Our customers are small steel fabricators who can't find enough welders. We want to sell them a six-axis collaborative MIG welding arm that stands on the welding table and works beside the welder.

1. Reach of 1,800 mm from the shoulder to the last axis, with 5 kg on the tool face, torch and its mount included.
2. Level seams welded for whole shifts, anywhere in that reach.
3. A swing of 180° across the table, stretched out and loaded, in 2 s.
4. Return to a taught point within 0.2 mm.
5. It carries a bought 500 A water-cooled torch: shank 34 mm, hose pack 38 mm thick, Euro central connector at the feeder.
6. Tool face to ISO 9409-1-50-4-M6.
7. The welder teaches the path alone, in gloves, standing at the torch.
8. No fence: it stops on contact, and no single electrical fault may defeat a stop (ISO 10218-1). It holds itself when the supply fails, and can then be freed by hand.
9. Supply from our cabinet: 48 V DC, 500 W mean, and 24 V DC for the controls, through a size 16 B connector (EN 175301-801).
10. IP54, among spatter, grinding dust and splashes.
11. At most 55 kg with torch and base. The fixed base stays within a 350 mm square and bolts to four M16 threads on a 220 mm square.
12. A failed axis is exchanged at the customer's within an hour, with no cables drawn through the arm.
13. 300 arms a year. Cost to us at most €9,000 without torch and hose pack; tooling at most €60,000 in all.

We have machining, sheet metal, welding, printing, painting and electronics assembly in house. Forges, foundries, extruders, rubber and plastics moulders, spring makers, board houses, gear cutters and heat treaters supply us.

**Design reasoning**

## What full reach costs at the shoulder

The worst static case is the arm stretched out level. With estimated link masses, the shoulder (J2) carries 9.81 × (3.2 × 0.45 + 5.1 × 0.9 + 2.3 × 1.25 + 7.4 × 1.74 + 5 × 1.805) = 302 N m. The load's centre may hang 140 mm further out, so I take 310, and 340 with the hose pack's share.

The swing loads the base axis (J1). The stretched arm has about 50 kg m² about it. Reaching 150°/s (2.6 rad/s) in 0.45 s takes 50 × 2.6 / 0.45 = 290 N m, and 180° then lasts 1.2 + 0.45 = 1.65 s.

## Layout

| Choice | Taken | Rejected, and why |
|---|---|---|
| Wrist | three equal offset joints, 125 mm apart | in-line wrist: three special drives, where one design can serve 900 times a year |
| Elbow | forearm 150 mm beside the upper arm | both in one plane: they collide when folded |
| Hose pack | outside, over the forearm | through the joints: 38 mm does not pass a gear whose wave generator has a 27 mm bore |
| Upper arm | 120 × 3 tube | 90 × 2 tube: under 200 N m it lets the torch sag 3.9 mm instead of 1.1 |

Upper arm 900, forearm 780 and wrist offset 125 give 1,805 mm. When the arm folds, the tubes pass with 150 − 60 − 45 = 45 mm between them, and the hose clamps' ears with 23 mm.

## Six joints from three sizes

Every joint has a strain wave gear with a crossed roller output bearing, a frameless 48 V motor, a brake and two encoders. A lasting motor torque of 4.3 N m gives 4.3 × 121 × 0.7 = 364 N m at the shoulder, at 70 % efficiency.

| Axis | Worst need, N m | Gear | Motor, N m | Lasting / peak, N m |
|---|---|---|---|---|
| J1 | 290, in a swing | size 32, 120:1 | 4.3 | 280 / 400 |
| J2 | 340, level | size 32, 120:1 | 4.3 | 280 / 430 |
| J3 | 135, level | size 25, 120:1 | 2.4 | 135 / 200 |
| J4 to J6 | 22 | size 17, 100:1 | 0.5 | 31 / 50 |

J3's need is 9.81 × (2.3 × 0.35 + 7.4 × 0.84 + 5 × 1.045) = 120 N m, about 10 for the hose pack, and 5 more with the wrist in J4's worst pose, which leaves nothing to its lasting torque. The wrist's 22 N m is J4's, with the load's centre 165 mm below the flange and 140 mm off its axis, where the torch puts it.

J2's weak link is the gear's limit for mean torque, 280 N m. A size 40 gear is 170 mm across, while the joint's seam is 162. With size 32 the controller holds the mean. Level welding then ends at about 1,800 × 280 / 340, or 1,500 mm; beyond that the arm works in short spells. Whole shifts at full reach need size 40 in a wider joint, a fourth size, whose mass and cost are to be worked out. Even then J2's motor has only 7 % in hand, 364 N m against 340, and J3 has nothing, so both are to be tested there for a whole shift.

The tubes have more in hand. At 430 N m the upper one sees 430,000 / 31,500 = 14 MPa. The forearm's sees 200,000 / 11,900 = 17 at 200 N m, and at most about 50 at its pin holes, against some 95 that 6061-T6 bears in fatigue. The bonds and cast necks are still to be worked out. The base's output bearing takes J2's moment as a tilting load, and its life is to be tested.

## Knowing where the torch is

One encoder on the rotor commutates the motor. A second, on a tube fixed to the output, sees past the gear's wind-up. Its 19 bits are 2π × 1,805 / 524,288 = 0.02 mm at full reach.

## Stopping and holding

When power fails, a spring lifts a pin into a three-pointed star on the rotor shaft. The star sits in a slip clutch, which limits the shock to the gear in a stop at speed. The shoulder's clutch slips at 5 N m, or 605 N m at the output, against 340 needed. The gear bears only 460 again and again, so how many such stops it survives must be worked out from its maker's momentary limit. The pin's price is play: the rotor may turn up to a third of a turn before it is caught. That is 1° at J2, or 31 mm at full reach. It can crush a hand, so J2 and J3 need friction brakes of the same slip torque, with a hand release, for which room must be found.

A solenoid holds the pin down in use. Its button under the lid frees the joint by hand. Nobody pinned can wait for screws, so each lid has a yellow rubber push cap over the button, and beside it a printed warning to hold the arm up first, because it falls once freed. The button lies 4 to 13 mm below the lid's face, where a rubber stem could bend aside, so an aluminium release pin in the cap reaches down to it. The cap stands 6 mm proud, and whatever leans on it with the power off can free the joint and drop the arm. So each cap still needs a guard round it that lets only a gloved thumb in. Each joint has a controller and a monitor with separate supplies and encoders; without the monitor's permit the motor bridge is dead and the brake falls in. Contact is sensed from motor current, which saves six torque sensors. A full swing puts ½ × 50 × 2.6² = 170 J behind the torch, too much for a stop on contact. So each arm needs a safety scanner, at extra cost, which slows it before anyone comes within reach, and until they leave. It isn't in the model yet. The slower speed is still to be tested, and the buyer must be asked whether the swing may then outlast 2 s.

## Seams that part in the field

Flanges bolted from outside would need a collar wider than the housings for their screw heads. Instead a spigot enters a cup and is held by radial countersunk screws. The cup's holes lie 0.15 mm further in than the threads, so the screws draw the seam shut. An O-ring seals it, and a rubber band covers the screws.

With twelve M5, the most loaded screw at the shoulder carries 2 × 430 / (12 × 0.073) = 980 N. The forearm's root also has twelve M5, because eight M3, as in the wrist, would carry up to 1,200 N each there, at four times the shear stress.

## Cables and hoses

A 48 V pair and a cable for the bus and 24 V run through 12 mm bores in the joints; only the cable passes J6. At 500 W the pair carries 10.4 A, and the connectors are rated 15 A. They part at nine of the ten seams, on either side of every joint. The hose pack lies in three lined clamps, 193 mm above the forearm's axis, and limits the travel further than the bare joints do.

## Teaching at the torch

A bracket on the ISO face holds the torch. Its face slopes at 50° and carries a joystick, a display and eight buttons; a grip stands at its side. The grip still needs a three-position enabling switch, and the bracket a stop button. Both must reach the cabinet in two channels, by a lead along the hose pack, because the seam connectors have no free poles. The grip is solid and 22 mm thick, and the panel is full, so room for both is to be worked out, and the lead's way past the hose clamps. A pendant alone would keep the welder away from the seam. A 3 mm laminate sleeve and the torch's plastic body, which a steel dowel locates, insulate its live parts from the arm.

## Materials and processes at 300 a year

| Pieces | Material | Process | What it asks of the shape |
|---|---|---|---|
| Foot, housings, elbow adapter, upper arm root | A356 | sand cast, machined | 2 mm stock on machined seats |
| Arm tubes | 6061-T6 | drawn tube, sawn | squared ends, bonded and pinned |
| Flanges, collars, motor housings, output tubes, release pins | 6061-T6 | turned | round forms, few milled features |
| Base plate, teaching bracket | 6061-T6 | milled | corners to suit the cutter |
| Rotor shafts | 42CrMo4 | turned, ground | separate seats for each fit |
| Lids, wrist caps | ABS | injection moulded | draft, even walls |
| Seam bands, push caps | NBR | pressed in moulds | stretched over the seam, or into the lid's hole |
| Retainers, faceplate | 304 | laser cut | flat |

The housings are wider inside than at their mouths, so they need lost cores. Die casting can't give these, and six dies would strain the tooling budget. Gears, motors, bearings, encoders, solenoids, torch and connectors are bought.

## Assembly and service

Gear, motor, brake pin and encoder readers go together as a cartridge on the bench. It slides into the casting from the front; output, solenoid, boards and leads follow, and the joint is run in. The arm is built up from plate to tool, seam by seam. To exchange a joint, the fitter strips two bands, takes out the radial screws and parts two connectors with the lid shut.

## Check against the brief

| Need | Verdict |
|---|---|
| 1. Reach, load | met: 1,805 mm with 5 kg, at 340 of J2's peak 430 N m |
| 2. Whole shifts anywhere | missed: level work beyond about 1,500 mm only in short spells; J2's motor and J3 to be tested |
| 3. Swing in 2 s | met by calculation with nobody in reach: 1.65 s; slower beside the welder, which stays open until the buyer answers; the hose pack's slack is to be tested |
| 4. 0.2 mm | to be tested |
| 5. Torch, hose pack | met: 34 mm seat, 38 mm clamps, Euro connector |
| 6. ISO face | met: threads, 31.5 mm bore, pin hole, and a 63 mm outer rim, 6 mm high, for tools that centre there |
| 7. Teaching | missed: no enabling switch and stop button yet; to be tested in gloves |
| 8. Stops, holding, freeing | missed: holding only after up to 1° of play at J2, which can crush a hand; hand release through push caps, which still lack a guard against a knock, and whose force under load is to be tested; contact at full speed too hard; slower contact forces and faults to be tested |
| 9. Supply | 48 V, 24 V and 16 B met; mean draw to be tested |
| 10. IP54 | to be tested, also with spatter on the ABS lids and the arc's ozone on the stretched NBR bands, which may have to be chloroprene |
| 11. Mass, base | mass to be worked out: 47 kg estimated as drawn, to which J2's wider joint and the friction brakes will add; base met: plate 300 mm square on four M16 at 220 mm, closed socket 152 mm from the centre |
| 12. Exchange in an hour | no cables to draw; time to be tested |
| 13. Cost, tooling | both to be costed before release; three joint sizes, sand castings and current sensing serve it, but J2's wider joint, the friction brakes and the scanner will add to it |

Two more weak spots remain. The motor windings have no temperature sensor, so their heat is worked out from current; each stator needs one, wired to its control board. There are no hard stops, so travel depends on the controller. Each monitor checks it too, and cuts the bridge past its limits. But a joint freed by hand can still turn on and tear its cables, so each needs a hard stop.

The model that follows still lacks J2's wider joint with its size 40 gear, the friction brakes of J2 and J3, the guards round the push caps, the winding sensors, the hard stops, the scanner, and the enabling switch and stop button with their lead. I won't release it until all are made.

design.py (build123d, millimetres) builds the pieces and their assembly, and ends with product, the parts list, where each made piece names the folder of its shop programs. Its other words: bodies: what moves as one, the first standing still; joins: how the copies of a body hold; joints: a tree, each at 0 in the pose drawn; stops: copies that meet at the end of a range; couples: gears, screws, belts and cables; springs: their two ends; cables: drawn only; order: each copy with the way it comes from, and how far; show: about six seconds of the product at work; stands: false if it is held, hung or bolted down; mounted: what a wall, door or bench holds; yearly: how many are made in a year; spec: the ratings, loads, sizes and flows of such a product; drives: what moves each axis; tools: tool points with their payload. Part 1 of 4:

FILE: design.py
"""Six-axis collaborative MIG welding arm, 1,800 mm reach, 5 kg, with teaching bracket, torch and hose pack."""

import math
from collections import defaultdict, namedtuple
from dataclasses import dataclass
from functools import cache

from build123d import *


# ---------------------------------------------------------------- Links and pose
UPPER_ARM = 900  # J2 to J3
FOREARM = 780  # J3 to J4
BASE_ANGLE = -10  # J2's axis, from the plate's edge
SHOULDER_ANGLE = -22  # upper arm, from upright; forward is positive
ELBOW_ANGLE = 123  # forearm, from straight
WRIST_1_ANGLE = -9  # J5's axis, from the forearm
WRIST_2_ANGLE = 0  # from flange down
WRIST_3_ANGLE = 5  # bracket, from forward
ELBOW_TRAVEL = 165
JOINT_TRAVEL = 360

# ---------------------------------------------------------------- Fits and threads
LEAD_IN = 0.5  # chamfer on spigots, seats and shaft ends
EDGE = 0.3  # broken edge
SLIP = 0.02  # a side, on pilots and bonded seats
SPIGOT_PLAY = 0.05  # a side, in the couplings and round the cartridges
TIGHT = 0.015  # a side, on a bush that is pressed to its flange
DRIVE_FIT = 0.025  # a side, on the ground press fits that carry the motor's torque
PLATE_FIT = 0.045  # a side, on the seal plates
BOND, GLUE_BED, LAP_LAND = 0.15, 0.35, 4  # play of the two lands that centre an arm tube, the glue line between them, and their width
PITCH = {2: 0.4, 2.5: 0.45, 3: 0.5, 4: 0.7, 5: 0.8, 6: 1, 8: 1.25, 10: 1.5, 16: 2}
CLEARANCE = {2: 2.4, 2.5: 2.9, 3: 3.4, 4: 4.5, 5: 5.5, 6: 6.6, 8: 9, 10: 11, 16: 17.5}
CAP_HEAD = {2: (3.8, 1.5), 2.5: (4.5, 2), 3: (5.5, 2.5), 4: (7, 3), 5: (8.5, 4), 6: (10, 5), 10: (16, 8)}  # ISO 4762: head, key
PAN_HEAD = {3: (5.6, 2.4), 4: (8, 3.1), 6: (12, 4.6)}  # ISO 7045: diameter, height
SUNK_HEAD = 2.24  # ISO 10642, times the thread
SUNK_KEY = {3: 2, 4: 2.5, 5: 3}
SUNK_DEPTH = 0.25  # countersunk heads below the cup's round face
DRILL_POINT = 140
FINE_PITCH = 0.75  # solenoid, tool socket and push buttons
DRAW = 0.15  # a cup's countersinks lie so far behind the spigot's threads, and the heads draw the seam shut


# ---------------------------------------------------------------- Couplings
@dataclass(frozen=True)
class Coupling:
    """A spigot in a cup, clocked by a dowel, sealed by an O-ring and held by radial screws under a rubber band."""

    name: str
    r: float  # outside of the seam
    cup_r: float  # under the band
    spigot_r: float
    bore_r: float
    rim: float  # width of the ring at the seam
    depth: float  # length of the spigot
    screw: int
    screw_length: int
    screws: int
    dowel: int
    stretch: float  # of the band, a side: about 2 %
    plugged: bool = True  # the harness parts here

    @property
    def floor(self):
        return self.depth + 0.5

    @property
    def screw_z(self):
        return (self.rim + self.floor) / 2

    @property
    def dowel_r(self):
        return (self.spigot_r + self.bore_r) / 2

    @property
    def plug_r(self):
        return self.bore_r - CLIP_BACK - SEAM_PLUG[1] / 2


LARGE = Coupling("Large", r=81, cup_r=78, spigot_r=73, bore_r=64, rim=3.5, depth=17, screw=5, screw_length=12, screws=12, dowel=5, stretch=1.3)
MEDIUM = Coupling("Medium", r=68, cup_r=65, spigot_r=60.5, bore_r=53, rim=3, depth=14, screw=4, screw_length=10, screws=12, dowel=4, stretch=1.3)
NARROW = Coupling("Narrow", r=63, cup_r=60, spigot_r=55.5, bore_r=48, rim=3, depth=14, screw=4, screw_length=10, screws=12, dowel=4, stretch=1.2)
SMALL = Coupling("Small", r=47, cup_r=44.5, spigot_r=41, bore_r=34.5, rim=3, depth=12, screw=3, screw_length=8, screws=8, dowel=3, stretch=0.9)
STOUT = Coupling("Stout", r=47, cup_r=44.5, spigot_r=39.5, bore_r=32, rim=3, depth=17, screw=5, screw_length=12, screws=12, dowel=4, stretch=0.9, plugged=False)  # the forearm's root
DOWEL_LENGTH = 12
DOWEL_SEAT = 7  # in the spigot
DOWEL_GRIP, DOWEL_PLAY = 0.02, 0.1  # in the spigot, in the cup
SEAM_CORD, SEAM_CHAMFER = 1.5, 2.1  # O-ring, and the cup's chamfer that is its triangular groove
BAND_PROUD = 0.5  # once it is stretched
BAND_LIP, BAND_SQUEEZE = 1.2, 0.3
SEAM_PLUG = (24, 14, 6)  # length, width and thickness of the in-line connector, mated; it lies flat in a clip inside the spigot
SEAM_WAIST = (8.2, 4.6)  # length and thickness of the connector's waist, in which the clip's jaws lie
CLIP_HOLE, CLIP_Z, CLIP_BACK, CLIP_JAW, CLIP_BARB, CLIP_WIDTH, CLIP_STEM = 4, 4.5, 3, 1.2, 0.7, 8, 5

# ---------------------------------------------------------------- Joints
Gear = namedtuple("Gear", "size ratio d length ring pcd screw screw_length spline_d spline_pcd pilot_d pitch_d teeth_width hollow grams")  # hollow: the wave generator is one piece with a hollow shaft
Motor = namedtuple("Motor", "d stack length gap_d bore rim slots poles torque grams")
WEB = 8.5  # output flange
PILOT = 3  # output flange in the circular spline
GEAR_SCREWS, SPLINE_SCREWS = 12, 16  # through the outer ring, and into the circular spline
SPLINE_SCREW = 16  # length
AIR_GAP = 0.6
MAGNET_OVERHANG = 2
SEAL_PLATE = 2
STOCK = 2  # left on castings where they are machined


@dataclass(frozen=True)
class Joint:
    """One size of joint. z runs from the turning seam toward the cap, and the neck points along x."""

    name: str
    output: Coupling
    neck_end: Coupling
    centre: float  # seam to the neck's axis
    neck: float  # joint's axis to the neck's seam
    barrel: tuple  # outside, as (radius, z)
    blend: float  # between barrel and neck
    wall: float
    cap_z: float  # the cap's seat, on the axis
    cap_slant: float
    cap_shift: float  # middle of the cap's seat, along x
    lid_r: float  # a flat lid; 0 for the wrist's deep cap
    cap_screw_r: float
    gear: Gear
    motor: Motor
    can_r: float  # motor housing
    can_flange: float
    can_back: float  # under the deck
    seat_ring: float  # the ring in the casting that carries the cartridge, with over three diameters of thread for the gear's screws
    lead_r: float  # motor lead
    board_r: float  # power board
    run_r: float  # where the harness runs between boards and neck
    clutch: tuple  # turns and force of the wave spring under the brake star, and the torque at which the star is set to slip
    ring_blend: float = 0  # radius of the two webs that lead the neck's load into the seat ring

    @property
    def boards(self):
        return "Arm" if self.lid_r else "Wrist"

    @property
    def face(self):  # output face of the gear
        return self.output.floor + WEB

    @property
    def brim(self):  # back of the gear
        return self.face + self.gear.length

    @property
    def seat(self):  # where the cartridge seats in the casting
        return self.brim + self.can_flange

    @property
    def stack(self):  # front of the laminations
        return self.brim + SEAL_PLATE + 1 + (self.motor.length - self.motor.stack) / 2

    @property
    def deck(self):  # floor of the recess in the motor housing's back, on which brake, encoders and boards stand
        return self.brim + SEAL_PLATE + 2.5 + self.motor.length + self.can_back

    @property
    def hub_web(self):
        return min(12, self.motor.stack - 1)

    @property
    def cam_end(self):  # back of the wave generator
        return self.face + PILOT + 1 + self.gear.teeth_width


SHOULDER = Joint(
    "Shoulder", LARGE, LARGE, centre=100, neck=98,
    barrel=((81, 0), (81.6, 30), (83, 62), (83.8, 95), (83.4, 122), (81.2, 152), (75, 180), (66, 204)), blend=14, wall=4,
    cap_z=182, cap_slant=8, cap_shift=-3.5, lid_r=74, cap_screw_r=59,
    gear=Gear(32, 120, d=142, length=44, ring=29, pcd=132, screw=5, screw_length=50, spline_d=110, spline_pcd=100, pilot_d=88, pitch_d=81, teeth_width=14, hollow=False, grams=(1240, 1200, 210, 360)),
    motor=Motor(115, stack=25, length=38, gap_d=87, bore=72, rim=2.8, slots=24, poles=28, torque=4.3, grams=(549, 370, 367)),
    can_r=61.5, can_flange=5, can_back=4.5, seat_ring=16, lead_r=47, board_r=43, run_r=67, clutch=(4, 480, 5), ring_blend=12)
ELBOW = Joint(
    "Elbow", MEDIUM, NARROW, centre=85, neck=80,
    barrel=((68, 0), (68.8, 25), (70.2, 55), (70.8, 85), (70.2, 108), (68, 133), (63, 157), (56, 178)), blend=10, wall=4,
    cap_z=159, cap_slant=8, cap_shift=-2.5, lid_r=62, cap_screw_r=52,
    gear=Gear(25, 120, d=110, length=37, ring=26, pcd=102, screw=4, screw_length=45, spline_d=85, spline_pcd=77, pilot_d=68, pitch_d=63, teeth_width=11, hollow=False, grams=(580, 520, 120, 140)),
    motor=Motor(85, stack=23, length=34, gap_d=63, bore=51, rim=2.2, slots=18, poles=20, torque=2.4, grams=(290, 205, 190)),
    can_r=47, can_flange=4, can_back=4.5, seat_ring=15, lead_r=37, board_r=43, run_r=55, clutch=(2, 240, 2.5), ring_blend=12)
WRIST = Joint(
    "Wrist", SMALL, SMALL, centre=69, neck=56,
    barrel=((47, 0), (48, 20), (49.4, 42), (50, 62), (49.2, 100), (47.3, 127), (43.8, 151)), blend=10, wall=3.5,
    cap_z=103, cap_slant=28, cap_shift=-1, lid_r=0, cap_screw_r=39,
    gear=Gear(17, 100, d=80, length=32.5, ring=20, pcd=74, screw=3, screw_length=35, spline_d=60, spline_pcd=54, pilot_d=46, pitch_d=43, teeth_width=8, hollow=True, grams=(240, 220, 55, 85)),
    motor=Motor(60, stack=10, length=19, gap_d=43, bore=33, rim=1.8, slots=18, poles=20, torque=0.5, grams=(68, 70, 54)),
    can_r=33.5, can_flange=3.5, can_back=10, seat_ring=11.5, lead_r=29.5, board_r=34, run_r=40, clutch=(1, 60, 0.6))

# Lids and caps
GASKET = 2
GASKET_GAP = 1.3  # the foam is squeezed 35 %
GASKET_WIDTH, GASKET_INSET = 3.5, 0.2  # it is self-adhesive, and is stuck to the cover's rim
LID_HEIGHT = 5
LID_WALL = 2.2  # as the wrist cap's top, so that one push cap fits all
LID_RIBS, LID_RIB = 8, (2.5, 1.4, 1)  # they centre the gasket: count; length, thickness and depth under the rim
LID_COUNTERBORE = 3.6
LID_LUG = (11, 11)  # width, depth
CAP_TOP = WRIST.barrel[-1][1]
CAP_WALL, CAP_RIM = 2.2, 3  # at the top, and down to the seam
CAP_EDGE = 5
CAP_BOSS, CAP_SEAT_THICK = 8, 2.5
CAP_POSTS = ((60, 35), (180, 65), (300, 35))  # angle, length
CAP_SEAT = (54.4, 48.8)  # half axes of the slanted seam
CAP_GUIDES = ((40, 43), (135, 45), (225, 45), (320, 43))  # angle and radius of the milled lands that centre the cap
GUIDE_LAND, GUIDE_RIB, GUIDE_PLAY = (8, 7), (3.5, 1.3, 4), 0.15  # width and depth of a land; width, thickness and depth of the cap's rib that bears on it
COUNTERBORE_M3 = 6.2
SPOT_FACE = 12  # under the cap posts
DRAFT = 1.5
PUSH_HOLE, PUSH_LIP, PUSH_HEIGHT, PUSH_ROOF = 17, 1.2, 6, 4.8  # push cap over the brake's release: hole in the cover, thickness of its lips, height outside and inside
PUSH_PIN, PUSH_PLAY = 8, 1  # diameter of the pin in the push cap, and its least play above the release's button

# Rotor shaft and output tube, alike in all joints
Bearing = namedtuple("Bearing", "bore d width split")
BEARING, TAIL_BEARING = Bearing(25, 37, 7, 28.8), Bearing(17, 26, 5, 19.9)  # 6805 on the rotor shaft, 6803 on the output tube
BEARING_SEAT, BEARING_HOUSING = BEARING.bore + 0.01, BEARING.d + 0.02  # k5, H7
WAVE_SPRING = 1.5  # behind the front bearing, whose outer ring floats
SHAFT_BORE = 18
CAM_SEAT = 27
CAM_BORE, CAM_SPIGOT = 19, 12  # of a wave generator with its own hollow shaft
SEAL_BORE, SEAL_D, SEAL_WIDTH = 30, 37, 4
HUB_SEAT = 31
TAIL_SEAT, TAIL_FLATS = BEARING.bore - 2 * SLIP, 23  # under the clutch
TUBE_D, TUBE_BORE, TUBE_HEAD, TUBE_HEAD_THICK, TUBE_SCREW_R = TAIL_BEARING.bore, 12, 29.5, 3, 11.8
FLEX_WALL = 0.6
Nut = namedtuple("Nut", "d pitch flats height")
CLUTCH_NUT, ROTOR_NUT, TUBE_NUT = Nut(25, 1, 30, 2.5), Nut(22, 1, 26, 2.5), Nut(15, 1, 19, 2.5)

# Brake, encoders and boards, alike in all joints; heights are from the deck
DECK_RIM = 1.5
BEARING_PROUD = 0.1  # of the rear bearing, which the retainer clamps
REAR_BEARING_Z = BEARING_PROUD - BEARING.width
BOSS_R, BOSS_LIP = 20.5, 1.5  # round the rear bearing, and in front of it
RETAINER_BORE, RETAINER_D, RETAINER_THICK, RETAINER_SCREW_R = 34.5, 50, 1.5, 22
CLUTCH_Z, CLUTCH_SPRING, CLUTCH_FREE = 1.8, (26, 33, 2.5), 4.3  # the spring's seat; its bore, diameter and fitted height; its free height
CLUTCH_D, CLUTCH_PLAY, CLUTCH_PLATE, CLUTCH_LINING = 36, 0.1, 1.2, 1
# At full speed the gap between two points lasts 4.7 ms, in which the pin rises 1.5 into the star.
STAR_THICK, STAR_ROOT, STAR_TIP, STAR_POINT, STAR_POINTS = 2, 18.5, 23.8, 7, 3
STAR_Z = CLUTCH_Z + CLUTCH_SPRING[2] + CLUTCH_PLATE + CLUTCH_LINING
CLUTCH_NUT_Z = STAR_Z + STAR_THICK + CLUTCH_LINING + CLUTCH_PLATE
BRAKE_R, BRAKE_ANGLE, BRAKE_STROKE = 27.5, 150, 3
PIN_D, PIN_FOOT, PIN_COLLAR, COLLAR_THICK = 6, -4, 11, 2.5
PIN_BORE, PIN_CROWN, PIN_VENT, COLLAR_EDGE = 4, 2.5, 1, 0.1  # hollow and vented, so that it rises fast; the edge that catches is kept sharp
PIN_CLEAR = 0.8  # of the collar under the star, with the brake released
SLEEVE_SEAT, SLEEVE_LENGTH, SLEEVE_FLANGE, SLEEVE_RIM = 8, 4.5, 9, 0.5
SPRING_D, SPRING_WIRE, SPRING_COILS, SPRING_FREE = 7, 0.4, 3, 9  # 0.7 N with the pin up, 1.5 N with it down
SPRING_LENGTH = STAR_Z - PIN_CLEAR + BRAKE_STROKE - COLLAR_THICK
SOLENOID_D, SOLENOID_LENGTH, SOLENOID_NOSE, NOSE_LENGTH = 13, 27, 8, 4
PLUNGER_D, ARMATURE_D, ARMATURE_Z = 2, 6, (11, 25)
DISC_D, DISC_THICK, DISC_GAP = 40, 2, 1
DISC_HUB, DISC_FLAT, DISC_UNDERCUT = (21, 3), 0.5, (0.7, 0.25)  # diameter and length of the output ring's hub; depth of the flat that keys a ring; width and depth
STUD_R, STUD_ANGLES = 29, (60, 180, 300)
STUDS, STUD_ROD = (15, 11), (34, -4)  # under the two boards; length and foot of the rods that the lower ones tighten on
STUD_FLATS, STUD_THREAD = 5.5, 6
FLANGE_R, FLANGE_Z, FLANGE_THICK, FLANGE_BOSS_R = 33, 20, 3, 15
FLANGE_WALL, FLANGE_RIM = (25.3, 26.8), (22, 12.5)  # radii of the wall round the brake; inner radius and underside of the thick rim
FLANGE_TOP = FLANGE_Z + FLANGE_THICK
PIN_SHANK, PIN_TOP = PIN_D - 0.05, FLANGE_TOP - NOSE_LENGTH
TAIL_BEARING_Z = FLANGE_Z + 1
READER_R, READER_SPAN, READER_SIZE, READER_THICK = 23, 16, (14, 22), 2.5
READER_ANGLE, READER_LEAD = -22, 10  # the two leads leave so many degrees to either side
LEAD_ANGLE, LEAD_NOTCH = 240, 5
MOTOR_CORE = {"Arm": 2.6, "Wrist": 1.4}
BARB = 0.3
LEAD_BUSH = {"Arm": (5.8, 7, SHOULDER.can_back + DECK_RIM, BARB), "Wrist": (3.2, 4, WRIST.can_back, 0)}  # bore, hole, length, barb
LEAD_CHANNEL = 3  # the wrist's hole runs on beside the windings
BOARD = 1.6
BOARD_BORE, BOARD_HOLE, BOARD_NOTCH, CONTROL_R = 16, 3.2, SOLENOID_D + 1.6, 34
ROTOR_DISC_Z = FLANGE_Z - READER_THICK - DISC_GAP - DISC_THICK  # under it the clutch nut can back off 1.3 of its spring's 1.8
OUTPUT_DISC_Z = FLANGE_TOP + READER_THICK + DISC_GAP
SHAFT_END, TUBE_END = ROTOR_DISC_Z + DISC_THICK + ROTOR_NUT.height + 0.4, OUTPUT_DISC_Z + DISC_HUB[1] + TUBE_NUT.height + 0.5
POWER_Z = FLANGE_TOP + STUDS[0]
CONTROL_Z = POWER_Z + BOARD + STUDS[1]
HEAT_BLOCK, HEAT_BLOCK_R, HEAT_SCREWS, HEAT_GRIP = (12, 40), 27.5, (28.5, 14.5), 6.5  # under the bridges of the three large joints
HEAT_PAD, HEAT_GAP = 1, 0.8  # free and squeezed
SOCKET_ANGLE, SOCKET_R = 120, 14  # mouth of the sockets that face the output tube
HEADER_AT, HEADER_SIZE = (-11.5, 0), (3.4, 10.2)
POWER_PLUG = {"Arm": (19, 10.5, 5.5), "Wrist": (14, 10, 5)}  # length, width, height; without their sockets both pass through an output tube
PLUG_PINS = {"Arm": (2.2, 5, 7), "Wrist": (1.6, 4, 11)}  # hole, pitch, and place behind the power plug's mouth
BUS_PLUG, ENCODER_PLUG, SIGNAL_PLUG = (6, 8, 4.2), (5, 7, 3), (3, 6, 4.3)
MOTOR_PLUG = {"Arm": (10, 15, 6), "Wrist": (7, 12, 5)}
MOTOR_PLUG_R = {"Arm": (38, 45), "Wrist": (27, 32.5)}  # pins, mouth
BRAKE_PLUG_AT = (140, 13.5)  # angle and distance from the solenoid
BUS_LANE, WIRE_LANE = 4.5, 1.4  # beside the middle of a neck
WIRE_D, BUS_D, SIGNAL_D = 2.4, 2.8, 1.5

# ---------------------------------------------------------------- Plate and foot
PLATE, PLATE_THICK, PLATE_BOLTS = 300, 25, 220
WASHER, TABLE_BOLT = (17, 30, 3), 45  # ISO 7089 and ISO 4017, M16
TABLE = TABLE_BOLT - WASHER[2] - PLATE_THICK  # the table's top, above the tips of the bolts
FOOT_ANGLE = -15
FOOT_R, FOOT_HEIGHT, FOOT_RIM = 108, 70, 27
FOOT_FLARE = ((106.5, 31), (97, 42), (87.5, 53), (82.5, 62), (LARGE.r, FOOT_HEIGHT))
FOOT_INSIDE = ((82, 0), (81, 28), (72, 52), (LARGE.bore_r + 1, 66))
FOOT_BOLT_R, FOOT_BOLTS, FOOT_POCKET, FOOT_BOLT_SEAT, FOOT_THREAD = 95, 6, 19, 20, 18
FOOT_DOWEL, FOOT_DOWEL_SEAT, FOOT_DOWEL_ANGLES = (8, 20), 12, (30, 210)
PAD_Y, PAD_WIDTH, PAD_TOP, PAD_CORNER = -104, 118, 69, 4  # seat of the base socket, flat down to the sole
FINGER_ROOM = (60, 21, 12)  # width, height and depth of the recess behind the lever's roller
# The base socket is a bulkhead housing of size 16 B (EN 175301-801): 4 x M4 on 103 x 32, cut-out 82 x 35
INLET_Z, INLET_FLANGE, INLET_BODY, INLET_COVER = 47, (113, 43, 4), (92, 43, 29), (92, 46, 8)
INLET_SCREWS, INLET_THREAD = (103, 32), 9.2
INLET_CUT_OUT, INLET_INSERT, INLET_WINDOW = (82, 35, 10), (72, 28, 8), (40, 20)  # the first two with their depth behind the seat
LEVER_PIVOT, LEVER_ARM, LEVER_LOCKED = 13, 39, 32  # above the seat; to the roller; degrees off the seat
LEVER_ROLLER, LEVER_AXLE, LEVER_CHEEK, LEVER_BOSS_R, LEVER_PLAY = (11, 64), 6, 1.5, 6.5, 0.3
COVER_PIN = (5, 32)  # diameter, and height above the seat
LEVER_SWING = LEVER_LOCKED + math.degrees(math.asin((LEVER_PIVOT - LEVER_BOSS_R) / LEVER_ARM))  # until its cheeks meet the seat

# ---------------------------------------------------------------- Arm tubes
UPPER_TUBE_R, FORE_TUBE_R = 60, 45
TUBE_WALL = {UPPER_TUBE_R: 3, FORE_TUBE_R: 2}
ROOT_LENGTH, ROOT_FLARE, ROOT_WALL = 130, 20, 4.5
UPPER_COLLAR, FORE_COLLAR = 32, 24
TUBE_LAP = 32
TUBE_PIN = (4, 6)  # flush, on the far side: it clocks a tube's end
UPPER_TUBE = UPPER_ARM - SHOULDER.neck - ROOT_LENGTH - UPPER_COLLAR - ELBOW.neck
ADAPTER_OFFSET, ADAPTER_NECK, ADAPTER_WALL, ADAPTER_BLEND = 65, 78, 4, 9
ADAPTER_DOME = ((MEDIUM.r, 0), (68.3, -20), (66, -45), (59, -72), (45, -98), (25, -114), (0, -119))
FORE_TUBE = FOREARM - ADAPTER_NECK - 2 * FORE_COLLAR - WRIST.neck

# ---------------------------------------------------------------- Tool flange, ISO 9409-1-50-4-M6
TOOL_R, TOOL_COLLAR, LIGHT_RING, TOOL_LENGTH = 46, 9, 9, 53
LIGHT_WALL, TOOL_WALL = 3, 4
LEAD_SEAL_SQUEEZE = 0.8  # a side, in the centre hole
LIGHT_GASKET, LIGHT_GAP = 1, 0.8  # free and squeezed
TOOL_BOSS_R, TOOL_BOSS, TOOL_BORE_R, TOOL_SCREW_R, TOOL_SCREW_ANGLE = 27, 36, 14, 21.5, 22.5
TOOL_KEY, TOOL_KEY_ANGLE, TOOL_KEY_SLOT = 4, 157.5, (5, 5.5)  # the dowel that clocks the flange to J6; length and depth of its radial slot
ISO_PCD, ISO_BORE, ISO_BORE_DEPTH, ISO_PIN = 50, 31.5, 6, 6
ISO_RIM = (63, 6)  # diameter, h8, and height
TOOL_CENTRE_HOLE, TOOL_WIRE_HOLE, TOOL_WIRE_Z = 12, 10, -18
TOOL_SOCKET_Z, TOOL_SOCKET_THREAD, TOOL_SOCKET_LENGTH, TOOL_FLAT = -28.5, 10, 7, 1
TOOL_BOARD, TOOL_BOARD_R, TOOL_BOARD_ANGLES, TOOL_SPACER = (28, 41.5), 35, (60, 180, 300), 3

# ---------------------------------------------------------------- Teaching bracket; x runs down its sloping face
BRACKET_WIDTH, BRACKET_SLOPE, BRACKET_THICK, FACE_LENGTH = 64, 50, 36, 186
MOUNT_FRONT, MOUNT_BACK, MOUNT_THICK, MOUNT_BLEND = 43, 28, 30, 45
MOUNT_GRIP, MOUNT_COUNTERBORE = 20, 11
WIRE_WAY = (10, -26)  # diameter and height of the hole for the keypad's lead and its plug
LINK = (8, -3, 19)  # diameter, from and to of the keypad's in-line connector, whose sleeve sits in that hole
WIRE_SPOT = (12, -13)  # diameter and place of the spot face where its drill starts
POCKET = (15, 171, 56, 31, 6.5)  # from, to, width, depth, corner
PANEL_GASKET, PANEL_REBATE = (2.5, 1.5), 1  # width and free thickness; depth
TORCH_LEAN, TORCH_OFFSET = 20, 68
TOE_THICK, TOE_STEP, CLAMP_THICK, CLAMP_GAP = 48, 22, 34, 2
CLAMP_BORE, CLAMP_CAP, CLAMP_CORNER, CLAMP_SCREWS, CLAMP_SEAT = 40, 29, 14, (50, 16), 9
CLAMP_COUNTERBORE, BLOCK_COUNTERBORE = 10, 9.5
TOE_HOLE = (-56, 0)
TORCH_KEY = 5  # dowel that clocks the torch
BLOCK_AT, BLOCK_SIZE, BLOCK_SCREWS = (-38, -31), (38, 30, 32), 21
GRIP_D, GRIP_LENGTH, GRIP_STUD = 22, 127, 12
GRIP_FOOT, GRIP_FLATS = (27, 8), 24  # diameter and height of its hexagon
FACEPLATE = (3, 184, 63, 2)  # from, to, width, thickness
FACEPLATE_SCREWS = [(x, y) for x in (9, 179) for y in (-27, 27)]
PANEL_WASHER, LOCK_WASHER = (4.3, 9, 0.8), (4.1, 7.6, 0.9)  # ISO 7089 and DIN 127, M4
STICK_X, STICK_FLANGE, STICK_HOLE, STICK_SCREWS = 39, 46, 36, 32.5
DISPLAY_X, DISPLAY_WINDOW, DISPLAY_STUDS, DISPLAY_STUD = 81, 28, (24, 44), (4.2, 10)
DISPLAY_PANE = (35, 1)  # width and thickness
STANDOFF_HEAD, STANDOFF_THREAD = (4.8, 0.1), 4  # across flats and height; depth of the blind thread
BUTTON_X, BUTTON_STEP, BUTTON_SIDE, BUTTON_D, BUTTON_DEPTH, BUTTON_TABS = 116, 23, 20, 12, 18, 5
BUTTONS = [(BUTTON_X + k * BUTTON_STEP, y) for y in (-BUTTON_SIDE, BUTTON_SIDE) for k in range(3)] + [(BUTTON_X + (k + 0.5) * BUTTON_STEP, 0) for k in range(2)]
KEYPAD = (100, 169, 54, -17.5)  # from, to, width, upper face
TAB_HOLE, BUTTON_NUT = 1.4, (14, 2)

# ---------------------------------------------------------------- Torch and hose pack
TORCH_SHANK, HANDLE_D, HANDLE_LENGTH, NECK_D, NECK_LENGTH, NECK_BEND, NECK_BEND_R = 34, 48, 118, 24, 270, 20, 70
NUT_AT, SEAT_AT, NOZZLE_AT, NOZZLE_END, STICK_OUT = 24, 46, 88, 155, 12  # along the bent end of the neck
CONDUIT_D = 38
CLAMP_FIRST, CLAMP_STEP, CONDUIT_HEIGHT = 115, 260, 193
BAND_WIDTH, BAND_THICK, LINING, EAR, EAR_GAP = 20, 1.5, 3, 17, 3
BEAD_WIDTH, BEAD_R, BEAD_ARC = 8, 6, 130  # pressed along the middle of each band
ARM_BOSS, CONDUIT_BOSS, ROD = 24, 9, 110
PLUG_AT, PLUG_LEAN, PLUG_LENGTH, GUARD_COLLAR, GUARD_LENGTH, GUARD_BEND, GUARD_HEADING = (-169, 188, 2), (-3, -3), 175, 50, 95, 42, -97
CONDUIT_OVER_TOOL = ((6, 10, 213), (4, 18, 280), (-15, 19, 345), (-54, 10, 402), (-123, -14, 444), (-214, -49, 450))  # in the toe's frame
CONDUIT_OVER_WRIST = ((42, 243, 935), (11, 223, 806))  # in the forearm's frame
CONDUIT_OVER_ELBOW = ((40, 139, -42), (40, 67, -111))
CONDUIT_LOOP = ((132, 491, 869), (107, 502, 715), (78, 508, 558), (59, 488, 399), (41, 449, 276), (15, 380, 163), (-13, 300, 89), (-43, 208, 53), (-77, 111, 62),
                (-134, -3, 138), (-175, -50, 233), (-193, -33, 303), (-204, 19, 349), (-203, 91, 360))

# ---------------------------------------------------------------- A weld round the corner of a frame: J1 to J6, seconds, arc on
WELD_RUN = (((-28, 31, -12, 11, -9, 4), 1.5, False), ((-11, 25, -5, 16, -12, -13), 1, True), ((9, 26, -5, 21, -13, -34), 1, True),
            ((17, 34, -17, 8, 0, 33), 0.8, False), ((20, 16, 3, 9, -1, 30), 1, True), ((0, 0, 0, 0, 0, 0), 1.2, False))

UP = (Align.CENTER, Align.CENTER, Align.MIN)
DOWN = (Align.CENTER, Align.CENTER, Align.MAX)
Bend = namedtuple("Bend", "r z radius")  # a corner that is reached by an arc, clockwise if the radius is positive


# ================================================================ Sketches and features that several pieces share
def polar(r, angle):
    return r * math.cos(math.radians(angle)), r * math.sin(math.radians(angle))


def bolt_circle(r, count, start=None):
    """Places on a circle; the first lies half a step from x."""
    start = 180 / count if start is None else start
    return [polar(r, start + k * 360 / count) for k in range(count)]


def corners(width, height):
    return [(x * width / 2, y * height / 2) for x, y in ((1, 1), (-1, 1), (-1, -1), (1, -1))]


def chamfered(profile):
    """The corners of a half section, with each (r, z, chamfer) replaced by the two ends of its chamfer."""
    points = []
    for before, corner, after in zip(profile[-1:] + profile[:-1], profile, profile[1:] + profile[:1]):
        if len(corner) == 2 or isinstance(corner, Bend):
            points.append(corner)
            continue
        for other in (before, after):
            share = corner[2] / math.dist(corner[:2], other[:2])
            points.append(tuple(c + (o - c) * share for c, o in zip(corner[:2], other[:2])))
    return points


def half_section(profile):
    """Sketch for a revolve about z."""
    points = chamfered(profile)
    with BuildSketch(Plane.XZ) as sketch:
        with BuildLine():
            for start, end in zip(points, points[1:] + points[:1]):
                if isinstance(end, Bend):
                    RadiusArc(start[:2], end[:2], end.radius)
                else:
                    Line(start[:2], end)
        make_face()
    return sketch.sketch


def curved_section(rows, wall=0, end=None):
    """Sketch of a barrel or dome through (radius, z) rows, smaller by wall; its seam lies away from the neck."""
    points = [(-max(r - wall, 0), z) for r, z in rows]
    with BuildSketch(Plane.XZ) as sketch:
        with BuildLine():
            Spline(*points, tangents=end)
            Polyline(*([points[-1]] if points[-1][0] else []), (0, points[-1][1]), (0, points[0][1]), points[0])
        make_face()
    return sketch.sketch


def ogee(start, end):
    """Two equal arcs that lead from one cylinder to a narrower one further along z."""
    step, length = start[0] - end[0], end[1] - start[1]
    radius = (step**2 + length**2) / (4 * step)
    return [Bend(start[0] - step / 2, start[1] + length / 2, -radius), Bend(*end, radius)]


def tap_drill(d, pitch=None):
    return round(d - (pitch or PITCH[d]) + 0.01, 1)


def drilled_depth(d, depth):
    return depth + 2.5 * PITCH[d]


def point_length(d):
    return d / 2 / math.tan(math.radians(DRILL_POINT / 2))


@cache
def tapped_hole(d, depth):
    """A blind thread, down from z = 0, with the tap drill's hole beyond it."""
    core, bottom = tap_drill(d) / 2, -drilled_depth(d, depth)
    with BuildPart() as hole:
        revolve(half_section([(0, 0), (d / 2, 0), (d / 2, -depth), (core, -depth), (core, bottom), (0, bottom - point_length(2 * core))]), Axis.Z)
    return hole.part


@cache
def dowel_hole(d, depth, lead_in=EDGE):
    """A blind reamed hole, down from z = 0, with room under the dowel."""
    mouth = [(d / 2 + lead_in, 0), (d / 2, -lead_in)] if lead_in else [(d / 2, 0)]
    with BuildPart() as hole:
        revolve(half_section([(0, 0), *mouth, (d / 2, -depth - 1), (0, -depth - 1 - point_length(d))]), Axis.Z)
    return hole.part


def radial_places(c, r, shift=0):
    """A coupling's screw places, with z pointing outward."""
    return [Rot(0, 0, (k + 0.5) * 360 / c.screws) * Pos(r, 0, c.screw_z + shift) * Rot(0, 90, 0) for k in range(c.screws)]


def countersink_d(c):
    return SUNK_HEAD * c.screw + 2 * SUNK_DEPTH


def clip_place(r):
    """A quarter turn from the dowel, with z pointing outward and y along the wall."""
    return Rot(0, 0, 90) * Pos(r, 0, CLIP_Z) * Rot(0, 90, 0)


@cache
def spigot(c):
    """The male half of a coupling, standing on the seam."""
    with BuildPart() as part:
        revolve(half_section([(c.bore_r, 0), (c.spigot_r - SPIGOT_PLAY, 0), (c.spigot_r - SPIGOT_PLAY, c.depth, LEAD_IN), (c.bore_r, c.depth)]), Axis.Z)
        with Locations(*radial_places(c, c.spigot_r)):
            Hole(c.screw / 2, c.spigot_r - c.bore_r + 1)
        if c.plugged:
            with Locations(clip_place(c.spigot_r)):
                Hole(CLIP_HOLE / 2, c.spigot_r - c.bore_r + 1)
        with Locations((c.dowel_r, 0, c.depth)):
            add(dowel_hole(c.dowel - DOWEL_GRIP, DOWEL_SEAT), mode=Mode.SUBTRACT)
    return part.part


@cache
def cup_screw_holes(c):
    """The countersunk holes in the female half of a coupling."""
    hole, mouth = CLEARANCE[c.screw] / 2, countersink_d(c) / 2
    with BuildPart() as one:
        revolve(half_section([(0, 0.2), (mouth + 0.2, 0.2), (hole, hole - mouth), (hole, c.spigot_r - c.cup_r - 1), (0, c.spigot_r - c.cup_r - 1)]), Axis.Z)
    return Compound([place * one.part for place in radial_places(c, c.cup_r, DRAW)])


def neck_room(c, length, wall):
    """Half section of the inside of a neck, which narrows to the spigot's bore."""
    return [(0, 0), (c.r - wall, 0), (c.r - wall, length - wall - (c.r - wall - c.bore_r)), (c.bore_r, length - wall), (c.bore_r, length), (0, length)]


def neck_frame(j):
    return Pos(j.neck, 0, j.centre) * Rot(0, 90, 0)


def cap_frame(j):
    """Middle of the slanted seat of a lid or cap."""
    return Pos(j.cap_shift, 0, j.cap_z + j.cap_shift * math.tan(math.radians(j.cap_slant))) * Rot(0, -j.cap_slant, 0)


def release_place(j):
    """On the face of a lid or wrist cap, in its own frame, over the button that frees the brake; and the button's depth under that face."""
    cover, face = (cap_frame(j) * Pos(0, 0, GASKET_GAP), LID_HEIGHT) if j.lid_r else (Pos(0, 0, 0), CAP_TOP)
    x, y, z = (cover.inverse() * Pos(*polar(BRAKE_R, BRAKE_ANGLE), j.deck + FLANGE_TOP + SOLENOID_LENGTH + BRAKE_STROKE + 2)).position
    return Pos(x, y, face), face - z


def lid_screws(j):
    return bolt_circle(j.cap_screw_r, 4)


def cap_posts():
    """x, y and z of the feet of the three posts that hold a wrist cap."""
    return [(*polar(WRIST.cap_screw_r, angle), CAP_TOP - CAP_BOSS - length) for angle, length in CAP_POSTS]


def cap_guides():
    """On each land, where it meets the slanted seat, with x pointing outward."""
    return [Rot(0, 0, angle) * Pos(r, 0, WRIST.cap_z + polar(r, angle)[0] * math.tan(math.radians(WRIST.cap_slant))) for angle, r in CAP_GUIDES]


def blended_neck(rows, r, z, length, blend, end=None):
    """A barrel with a neck along x that flows into it."""
    with BuildPart() as skin:
        revolve(curved_section(rows, end=end), Axis.Z)
        with BuildSketch(Plane.YZ):
            with Locations((0, z)):
                Circle(r)
        extrude(amount=length + blend)
        fillet([edge for edge in skin.edges().filter_by(GeomType.BSPLINE) if edge.center().X > 0], blend)
    return skin.part


# ================================================================ Joint housings, lids and caps
@cache
def joint_skin(j):
    return blended_neck(j.barrel, j.neck_end.r, j.centre, j.neck, j.blend)


@cache
def joint_room(j, stock=0):
    """The cored inside of a housing, round the seat ring and the lugs and lands for the cap; stock is left in the ring's bore and on the lands."""
    ring_r, mouth_r = max(r for r, z in j.barrel) - j.wall / 2, j.output.cup_r + 0.5 - STOCK
    with BuildPart() as room:
        revolve(curved_section(j.barrel, j.wall), Axis.Z)
        with Locations(Pos(0, 0, j.centre) * Rot(0, 90, 0)):
            add(turned(neck_room(j.neck_end, j.neck, j.wall)))
        revolve(half_section([(j.can_r - stock, j.seat - STOCK), (ring_r, j.seat - STOCK), (ring_r, j.seat + j.seat_ring), (j.can_r - stock, j.seat + j.seat_ring)]), Axis.Z, mode=Mode.SUBTRACT)
        if j.ring_blend:
            with BuildSketch(Plane.XY.offset(j.seat - STOCK)) as webs:
                Circle(ring_r)
                with GridLocations(0, 2 * j.neck_end.r - j.wall, 1, 2):  # the neck's walls
                    Rectangle(j.neck, j.wall, align=(Align.MIN, Align.CENTER))
                fillet(webs.vertices().filter_by_position(Axis.X, 0, j.can_r).group_by(Axis.X)[-1], j.ring_blend)
                Circle(j.can_r, mode=Mode.SUBTRACT)
            extrude(amount=STOCK + j.seat_ring, mode=Mode.SUBTRACT)
        revolve(half_section([(mouth_r, 0), (ring_r, 0), (ring_r, j.face + 0.5), (mouth_r, j.face + 0.5)]), Axis.Z, mode=Mode.SUBTRACT)
        if j.lid_r:
            with BuildSketch(Plane(cap_frame(j)).offset(2 * STOCK)):
                with PolarLocations(j.cap_screw_r + LID_LUG[0], 4, start_angle=45):
                    SlotCenterToCenter(2 * LID_LUG[0], LID_LUG[0])
            extrude(amount=-LID_LUG[1] - 2 * STOCK, mode=Mode.SUBTRACT)
        else:
            for (angle, _), (x, y, z) in zip(CAP_POSTS, cap_posts()):
                with BuildSketch(Plane.XY.offset(z + STOCK)):
                    with Locations(Rot(0, 0, angle) * Pos(j.cap_screw_r + 4, 0)):
                        SlotCenterToCenter(8, 9)
                extrude(amount=-LID_LUG[1] - STOCK, mode=Mode.SUBTRACT)
            width, depth = GUIDE_LAND
            with Locations(*[guide * Pos(-stock, 0, -depth) for guide in cap_guides()]):
                Box(j.wall + stock, width, 3 * depth, align=(Align.MIN, Align.CENTER, Align.MIN), mode=Mode.SUBTRACT)
    return room.part


def joint_housing(j):
    c = j.output
    with BuildPart() as housing:
        add(joint_skin(j))
        split(bisect_by=Plane(cap_frame(j)), keep=Keep.BOTTOM)
        split(bisect_by=Plane.XY.offset(c.floor), keep=Keep.TOP)
        split(bisect_by=Plane.YZ.offset(j.neck), keep=Keep.BOTTOM)
        add(joint_room(j), mode=Mode.SUBTRACT)
        with Locations(neck_frame(j)):
            add(spigot(j.neck_end))
        Cylinder(c.cup_r + 0.5, j.face + 1, align=UP, mode=Mode.SUBTRACT)  # the output flange turns in here
        with Locations((0, 0, j.seat)):
            Cylinder(j.gear.d / 2 + 2.5, STOCK + 1, align=DOWN, mode=Mode.SUBTRACT)  # seat of the cartridge
            Cone(j.can_r + LEAD_IN, j.can_r, LEAD_IN, align=UP, mode=Mode.SUBTRACT)
            with Locations(*bolt_circle(j.gear.pcd / 2, GEAR_SCREWS)):
                Cylinder(j.gear.screw / 2, j.seat_ring, align=UP, mode=Mode.SUBTRACT)
        if j.lid_r:
            with Locations(cap_frame(j)):
                with Locations(*lid_screws(j)):
                    add(tapped_hole(3, 7), mode=Mode.SUBTRACT)
        else:
            with Locations(*cap_posts()):
                Cylinder(SPOT_FACE / 2, STOCK + 1, align=UP, mode=Mode.SUBTRACT)
                add(tapped_hole(3, 7), mode=Mode.SUBTRACT)
    return housing.part


def joint_lid(j):
    """Flat lid, standing on its rim; the four bosses reach through the gasket's gap."""
    lean, inside_r, (length, thickness, depth) = LID_HEIGHT * math.tan(math.radians(10)), j.lid_r - GASKET_INSET - GASKET_WIDTH, LID_RIB
    with BuildPart() as lid:
        Cone(j.lid_r, j.lid_r - lean, LID_HEIGHT, align=UP)
        fillet(lid.edges().sort_by(Axis.Z)[-1], 3)
        Cone(inside_r, inside_r - 0.3, LID_HEIGHT - LID_WALL, align=UP, mode=Mode.SUBTRACT)
        with BuildSketch(Plane.XY.offset(-depth)):
            with PolarLocations(inside_r - length / 2, LID_RIBS, start_angle=180 / LID_RIBS):
                Rectangle(length, thickness)
        extrude(amount=depth + LID_HEIGHT - LID_WALL / 2, taper=-DRAFT)
        with Locations(*[(x, y, -GASKET_GAP) for x, y in lid_screws(j)]):
            Cone(4.8, 5, LID_HEIGHT - 0.5, align=UP)
            Cylinder(CLEARANCE[3] / 2, LID_HEIGHT, align=UP, mode=Mode.SUBTRACT)
        with Locations(*[(x, y, LID_HEIGHT) for x, y in lid_screws(j)]):
            Cone(COUNTERBORE_M3 / 2, COUNTERBORE_M3 / 2 + 0.1, LID_COUNTERBORE, align=DOWN, mode=Mode.SUBTRACT)
        with Locations(release_place(j)[0]):
            Cylinder(PUSH_HOLE / 2, 3 * LID_WALL, mode=Mode.SUBTRACT)
    return lid.part


@cache
def cap_body(wall=0):
    """Outside of the wrist cap, or with wall its inside, before the slanted cut."""
    with BuildPart() as body:
        revolve(curved_section([(r - (CAP_RIM if wall and z < CAP_TOP else wall), z) for r, z in WRIST.barrel]), Axis.Z)
        if wall:
            split(bisect_by=Plane.XY.offset(CAP_TOP - wall), keep=Keep.BOTTOM)
        fillet(body.faces().sort_by(Axis.Z)[-1].edges(), CAP_EDGE - wall)
        with Locations(*[(x, y, CAP_TOP) for x, y, _ in cap_posts()]):
            if wall:
                Cone(4.6, 4.9, CAP_BOSS, align=DOWN, mode=Mode.SUBTRACT)
            else:
                Cone(COUNTERBORE_M3 / 2, COUNTERBORE_M3 / 2 + 0.1, CAP_BOSS - CAP_SEAT_THICK, align=DOWN, mode=Mode.SUBTRACT)
                Cylinder(CLEARANCE[3] / 2, CAP_BOSS, align=DOWN, mode=Mode.SUBTRACT)
    return body.part


@cache
def cap_rib(whole):
    """The rib that runs down the cap's wall, or only its tip, which stands out of the rim with a lead-in."""
    width, thickness, depth = GUIDE_RIB
    with BuildPart() as rib:
        with BuildSketch(Plane.XY.offset(-depth)):
            with Locations((-GUIDE_PLAY - width, 0)):
                Rectangle(width + (WRIST.wall if whole else 0), thickness, align=(Align.MIN, Align.CENTER))
        extrude(amount=CAP_TOP / 2 if whole else 2 * depth, taper=-0.55)
        if not whole:
            chamfer(rib.edges().filter_by(Axis.Y).group_by(Axis.Z)[0].sort_by(Axis.X)[-1], 1)
    return rib.part


@cache
def cap_room():
    with BuildPart() as room:
        add(cap_body(CAP_WALL))
        with Locations(*cap_guides()):
            add(cap_rib(True), mode=Mode.SUBTRACT)
    return room.part


@cache
def make_wrist_cap():
    with BuildPart() as cap:
        add(cap_body())
        add(cap_room(), mode=Mode.SUBTRACT)
        split(bisect_by=Plane(cap_frame(WRIST)).offset(GASKET_GAP), keep=Keep.TOP)
        with Locations(*cap_guides()):
            add(cap_rib(False))
        with Locations(release_place(WRIST)[0]):
            Cylinder(PUSH_HOLE / 2, 3 * CAP_WALL, mode=Mode.SUBTRACT)
    return cap.part


@cache
def make_push_cap():
    """z = 0 is the cover's face. Two lips hold it in the hole, and its thin web folds under the thumb."""
    r, low = PUSH_HOLE / 2, -CAP_WALL - PUSH_LIP
    return turned([(0, PUSH_ROOF), (4.8, PUSH_ROOF), (r - 1.2, 1), (r - 1.2, low), (r + 0.8, low, 0.6), (r + 0.8, -CAP_WALL), (r, -CAP_WALL), (r, 0),
                   (r + 1.5, 0), (r + 1.5, PUSH_LIP, EDGE), (r - 0.2, PUSH_LIP), (5.5, PUSH_HEIGHT, 1), (0, PUSH_HEIGHT)])


def release_pin(j):
    """It hangs from the push cap's roof to just above the button, in steps of half a millimetre."""
    length = math.floor(2 * (PUSH_ROOF + release_place(j)[1] - PUSH_PLAY)) / 2
    return turned([(0, -length), (PUSH_PIN / 2, -length, EDGE), (PUSH_PIN / 2, 0), (0, 0)])


def gasket_axes(j):
    return (j.lid_r - GASKET_INSET, j.lid_r - GASKET_INSET) if j.lid_r else CAP_SEAT


def cap_gasket(j):
    long, short = gasket_axes(j)
    with BuildPart() as gasket:
        with BuildSketch():
            if j.lid_r:
                Circle(long)
                Circle(long - GASKET_WIDTH, mode=Mode.SUBTRACT)
            else:
                Ellipse(long, short)
                Ellipse(long - GASKET_WIDTH, short - GASKET_WIDTH, mode=Mode.SUBTRACT)
        extrude(amount=GASKET)
    return gasket.part


def band_profile(c):
    """As moulded. It is stretched over the cup's screws, and its greased lip presses on the next housing's rim."""
    inside, outside, tip = c.cup_r - c.stretch, c.r + BAND_PROUD - c.stretch, c.floor + BAND_SQUEEZE
    return [(inside, c.rim), (outside, c.rim), (outside, tip), (outside - BAND_LIP, tip), (outside - BAND_LIP, tip - BAND_LIP), (inside, tip - BAND_LIP)]


SEAM_SEAT = SEAM_CHAMFER * (1 - math.sqrt(0.5))  # middle of the O-ring, from spigot and seam


@cache
def seam_ring(c):
    with BuildPart() as o_ring:
        Torus(c.spigot_r - SPIGOT_PLAY + SEAM_SEAT, SEAM_CORD / 2)
    return o_ring.part


def turned(profile):
    """A piece that is nothing but a revolve."""
    with BuildPart() as part:
        revolve(half_section(profile), Axis.Z)
    return part.part


# ================================================================ Inside the joints
def output_flange_profile(j):
    c, pilot_r, floor = j.output, j.gear.pilot_d / 2 - SLIP / 2, j.face + PILOT - BEARING.width - WAVE_SPRING
    return [(c.spigot_r, 0, SEAM_CHAMFER), (c.r, 0, EDGE), (c.r, c.rim), (c.cup_r, c.rim), (c.cup_r, j.face, LEAD_IN), (pilot_r, j.face),
            (pilot_r, j.face + PILOT, LEAD_IN), (BEARING_HOUSING / 2, j.face + PILOT, LEAD_IN), (BEARING_HOUSING / 2, floor),
            (TUBE_D / 2, floor), (TUBE_D / 2, c.floor, EDGE), (c.spigot_r, c.floor)]


def tube_screws():
    return bolt_circle(TUBE_SCREW_R, 3)


def output_flange(j):
    c = j.output
    with BuildPart() as flange:
        revolve(half_section(output_flange_profile(j)), Axis.Z)
        add(cup_screw_holes(c), mode=Mode.SUBTRACT)
        with Locations((0, 0, c.floor)):
            with Locations(*bolt_circle(j.gear.spline_pcd / 2, SPLINE_SCREWS)):
                Cylinder(CLEARANCE[j.gear.screw] / 2, WEB, align=UP, mode=Mode.SUBTRACT)
            with Locations((c.dowel_r, 0)):
                Cylinder((c.dowel + DOWEL_PLAY) / 2, WEB, align=UP, mode=Mode.SUBTRACT)
            with Locations(*tube_screws()):
                Cylinder(2.5 / 2, WEB, align=UP, mode=Mode.SUBTRACT)
    return flange.part


def output_tube_profile(j):
    """Its head is screwed to the output flange; a nut clamps the encoder ring against the undercut shoulder at its tail."""
    floor, shoulder, end, r = j.output.floor, j.deck + OUTPUT_DISC_Z, j.deck + TUBE_END, (TUBE_D - SLIP) / 2
    tail_r, neck_r, seat = TUBE_NUT.d / 2, TUBE_NUT.d / 2 - DISC_UNDERCUT[1], shoulder + DISC_UNDERCUT[0]
    return [(TUBE_BORE / 2, floor - TUBE_HEAD_THICK, LEAD_IN), (TUBE_HEAD / 2, floor - TUBE_HEAD_THICK, EDGE), (TUBE_HEAD / 2, floor), (r, floor),
            (r, shoulder), (neck_r, shoulder), (neck_r, seat), (tail_r, seat), (tail_r, end, LEAD_IN), (TUBE_BORE / 2, end, EDGE)]


def disc_flat(nut, shoulder, end):
    """What is milled off a tail to key an encoder ring."""
    with BuildPart() as flat:
        with Locations((0, nut.d / 2 - DISC_FLAT, shoulder)):
            Box(nut.d, DISC_FLAT, end - shoulder, align=(Align.CENTER, Align.MIN, Align.MIN))
    return flat.part


def output_tube(j):
    with BuildPart() as tube:
        revolve(half_section(output_tube_profile(j)), Axis.Z)
        with Locations(*[(x, y, j.output.floor) for x, y in tube_screws()]):
            Cylinder(CLEARANCE[2.5] / 2, TUBE_HEAD_THICK, align=DOWN, mode=Mode.SUBTRACT)
        add(disc_flat(TUBE_NUT, j.deck + OUTPUT_DISC_Z, j.deck + TUBE_END), mode=Mode.SUBTRACT)
    return tube.part


def boss_end(j):
    """Front of the wall that carries the rear bearing."""
    return j.deck + min(-j.can_back, REAR_BEARING_Z - BOSS_LIP)


def coil_room_r(m):
    return m.d / 2 - m.rim + 1


def motor_housing_profile(j):
    m, gear_r, bore_r, lip_r = j.motor, j.gear.d / 2, j.motor.d / 2 + 0.025, BEARING.d / 2 - BOSS_LIP
    top, land, recess = j.deck + DECK_RIM, j.seat + j.seat_ring - 2, j.brim + SEAL_PLATE + 0.1
    return [(gear_r + SLIP, j.brim - 2.5, LEAD_IN), (gear_r + 2, j.brim - 2.5, EDGE), (gear_r + 2, j.seat, EDGE), (j.can_r - SPIGOT_PLAY, j.seat),
            (j.can_r - SPIGOT_PLAY, land), (j.can_r - 0.4, land + 1), (j.can_r - 0.4, top, LEAD_IN), (FLANGE_WALL[1], top, EDGE), (FLANGE_WALL[1], j.deck),
            (BEARING_HOUSING / 2, j.deck, EDGE), (BEARING_HOUSING / 2, j.deck + REAR_BEARING_Z), (lip_r, j.deck + REAR_BEARING_Z), (lip_r, boss_end(j)),
            (coil_room_r(m), boss_end(j)), (coil_room_r(m), j.stack + m.stack), (bore_r, j.stack + m.stack), (bore_r, recess, LEAD_IN),
            (m.d / 2 + 1.5, recess), (m.d / 2 + 1.5, j.brim, EDGE), (gear_r + SLIP, j.brim)]


def deck_is_thick(j):
    """The wrist's studs stand over the housing's wall, so their holes are blind."""
    return j.can_back > 8


def stud_places():
    return [polar(STUD_R, angle) for angle in STUD_ANGLES]


def retainer_screws():
    return bolt_circle(RETAINER_SCREW_R, 3, BRAKE_ANGLE + 60)


def lead_hole_depth(j):
    return DECK_RIM + j.can_back + (LEAD_CHANNEL if deck_is_thick(j) else 0)


SLEEVE_HOLE = BRAKE_STROKE - PIN_FOOT - 1.3  # blind, under the sleeve's flange

def motor_housing(j):
    blind = deck_is_thick(j)
    with BuildPart() as can:
        revolve(half_section(motor_housing_profile(j)), Axis.Z)
        if not blind:  # room for the windings round the bearing's boss
            back, room_r = j.deck - j.can_back, coil_room_r(j.motor)
            revolve(half_section([(BOSS_R, boss_end(j)), (room_r, boss_end(j)), (room_r, back), (BOSS_R, back)]), Axis.Z, mode=Mode.SUBTRACT)
        with Locations((0, 0, j.seat)):
            with Locations(*bolt_circle(j.gear.pcd / 2, GEAR_SCREWS)):
                Cylinder(CLEARANCE[j.gear.screw] / 2, j.can_flange, align=DOWN, mode=Mode.SUBTRACT)
        for d, spots, z, depth in ((3, stud_places(), DECK_RIM, 7), (2.5, retainer_screws(), 0, 5.5)):
            with Locations(*[(x, y, j.deck + z) for x, y in spots]):
                if blind:
                    add(tapped_hole(d, depth), mode=Mode.SUBTRACT)
                else:
                    Cylinder(d / 2, j.can_back + z, align=DOWN, mode=Mode.SUBTRACT)
        with Locations((*polar(BRAKE_R, BRAKE_ANGLE), j.deck - SLEEVE_RIM)):
            Cylinder(SLEEVE_FLANGE / 2 + 0.1, SLEEVE_RIM + DECK_RIM, align=UP, mode=Mode.SUBTRACT)
            if blind:
                add(dowel_hole(SLEEVE_SEAT, SLEEVE_HOLE, 0), mode=Mode.SUBTRACT)
            else:
                Cylinder(SLEEVE_SEAT / 2, j.can_back - SLEEVE_RIM, align=DOWN, mode=Mode.SUBTRACT)
        with Locations((*polar(j.lead_r, LEAD_ANGLE), j.deck + DECK_RIM)):
            Cylinder(LEAD_BUSH[j.boards][1] / 2, lead_hole_depth(j), align=DOWN, mode=Mode.SUBTRACT)
    return can.part


@cache
def make_bearing_retainer():
    with BuildPart() as retainer:
        with BuildSketch():
            Circle(RETAINER_D / 2)
            Circle(RETAINER_BORE / 2, mode=Mode.SUBTRACT)
            with Locations(polar(BRAKE_R, BRAKE_ANGLE)):
                Circle(SLEEVE_FLANGE / 2 + 0.5, mode=Mode.SUBTRACT)
            with Locations(*retainer_screws()):
                Circle(CLEARANCE[2.5] / 2, mode=Mode.SUBTRACT)
        extrude(amount=RETAINER_THICK)
    return retainer.part


def seal_plate_profile(j):
    rim_r, back = j.motor.d / 2 + 1.5 + PLATE_FIT, SEAL_PLATE + 0.1
    return [(SEAL_D / 2, -SEAL_WIDTH, LEAD_IN), (SEAL_D / 2 + 2, -SEAL_WIDTH), (SEAL_D / 2 + 2, 0.1), (rim_r, 0.1), (rim_r, back, LEAD_IN), (16, back), (16, 0), (SEAL_D / 2, 0)]


def shaft_seats(j):
    """The ground seats of a rotor shaft from front to back, as (diameter, from, to)."""
    front, magnet, rear = j.face + PILOT, j.stack - MAGNET_OVERHANG, j.deck + REAR_BEARING_Z
    gear = [] if j.gear.hollow else [(BEARING_SEAT, front - BEARING.width, front), (CAM_SEAT + 2 * DRIVE_FIT, front, j.cam_end)]
    rotor = (HUB_SEAT + 2 * DRIVE_FIT, magnet - 1, magnet + j.hub_web) if j.motor.bore > 40 else (j.motor.bore - 2 * SLIP, magnet - 1, magnet + j.motor.stack + 2 * MAGNET_OVERHANG)
    return [*gear, (SEAL_BORE, j.cam_end, magnet - 1), rotor, (BEARING_SEAT, rear, rear + BEARING.width)]


def cam_socket(j):
    """Where the rotor shaft is pressed over a wave generator's own shaft, as (diameter, from, to)."""
    return BEARING.bore - 2 * DRIVE_FIT, j.cam_end, j.cam_end + CAM_SPIGOT + 1


def rotor_shaft_profile(j):
    *seats, (rear_d, rear, tail) = shaft_seats(j)
    collar_r, collar_z, shoulder, end = seats[-1][0] / 2 + 1.5, seats[-1][2], j.deck + ROTOR_DISC_Z, j.deck + SHAFT_END
    socket_d, mouth, floor = cam_socket(j)
    profile = [(SHAFT_BORE / 2, floor), (socket_d / 2, floor), (socket_d / 2, mouth, EDGE)] if j.gear.hollow else [(SHAFT_BORE / 2, seats[0][1], EDGE)]
    for d, start, stop in seats:
        profile += [(d / 2, start, EDGE), (d / 2, stop)]
    return profile + [(collar_r, collar_z), (collar_r, collar_z + 1.5), (14, collar_z + 1.5), (14, rear), (rear_d / 2, rear), (rear_d / 2, tail), (TAIL_SEAT / 2, tail + LEAD_IN),
                      (TAIL_SEAT / 2, shoulder, LEAD_IN), (ROTOR_NUT.d / 2, shoulder), (ROTOR_NUT.d / 2, end, LEAD_IN), (SHAFT_BORE / 2, end, EDGE)]


def rotor_shaft(j):
    """Two flats drive the clutch plates, and a third keys the encoder ring."""
    with BuildPart() as shaft:
        revolve(half_section(rotor_shaft_profile(j)), Axis.Z)
        with Locations(*[(0, side * (TAIL_FLATS / 2 + 1), j.deck + CLUTCH_Z) for side in (-1, 1)]):
            Box(TAIL_SEAT, 2, ROTOR_DISC_Z - CLUTCH_Z, align=UP, mode=Mode.SUBTRACT)
        add(disc_flat(ROTOR_NUT, j.deck + ROTOR_DISC_Z, j.deck + SHAFT_END), mode=Mode.SUBTRACT)
    return shaft.part


def rotor_hub_profile(j):
    r, length = j.motor.bore / 2 - SLIP, j.motor.stack + 2 * MAGNET_OVERHANG
    return [(HUB_SEAT / 2, 0), (r, 0, LEAD_IN), (r, length), (r + 1.5, length), (r + 1.5, length + 1.5), (r - 3, length + 1.5), (r - 3, j.hub_web), (HUB_SEAT / 2, j.hub_web, EDGE)]


@cache
def make_brake_star():
    with BuildPart() as star:
        with BuildSketch():
            Circle(STAR_ROOT)
            with PolarLocations(STAR_TIP / 2, STAR_POINTS):
                Rectangle(STAR_TIP, STAR_POINT)
            Circle(STAR_TIP, mode=Mode.INTERSECT)
            Circle(BEARING.bore / 2 + SLIP, mode=Mode.SUBTRACT)
        extrude(amount=STAR_THICK)
        fillet(star.edges().filter_by(Axis.Z).filter_by(lambda edge: abs(math.hypot(edge.center().X, edge.center().Y) - STAR_ROOT) < 0.1), 1.5)
    return star.part
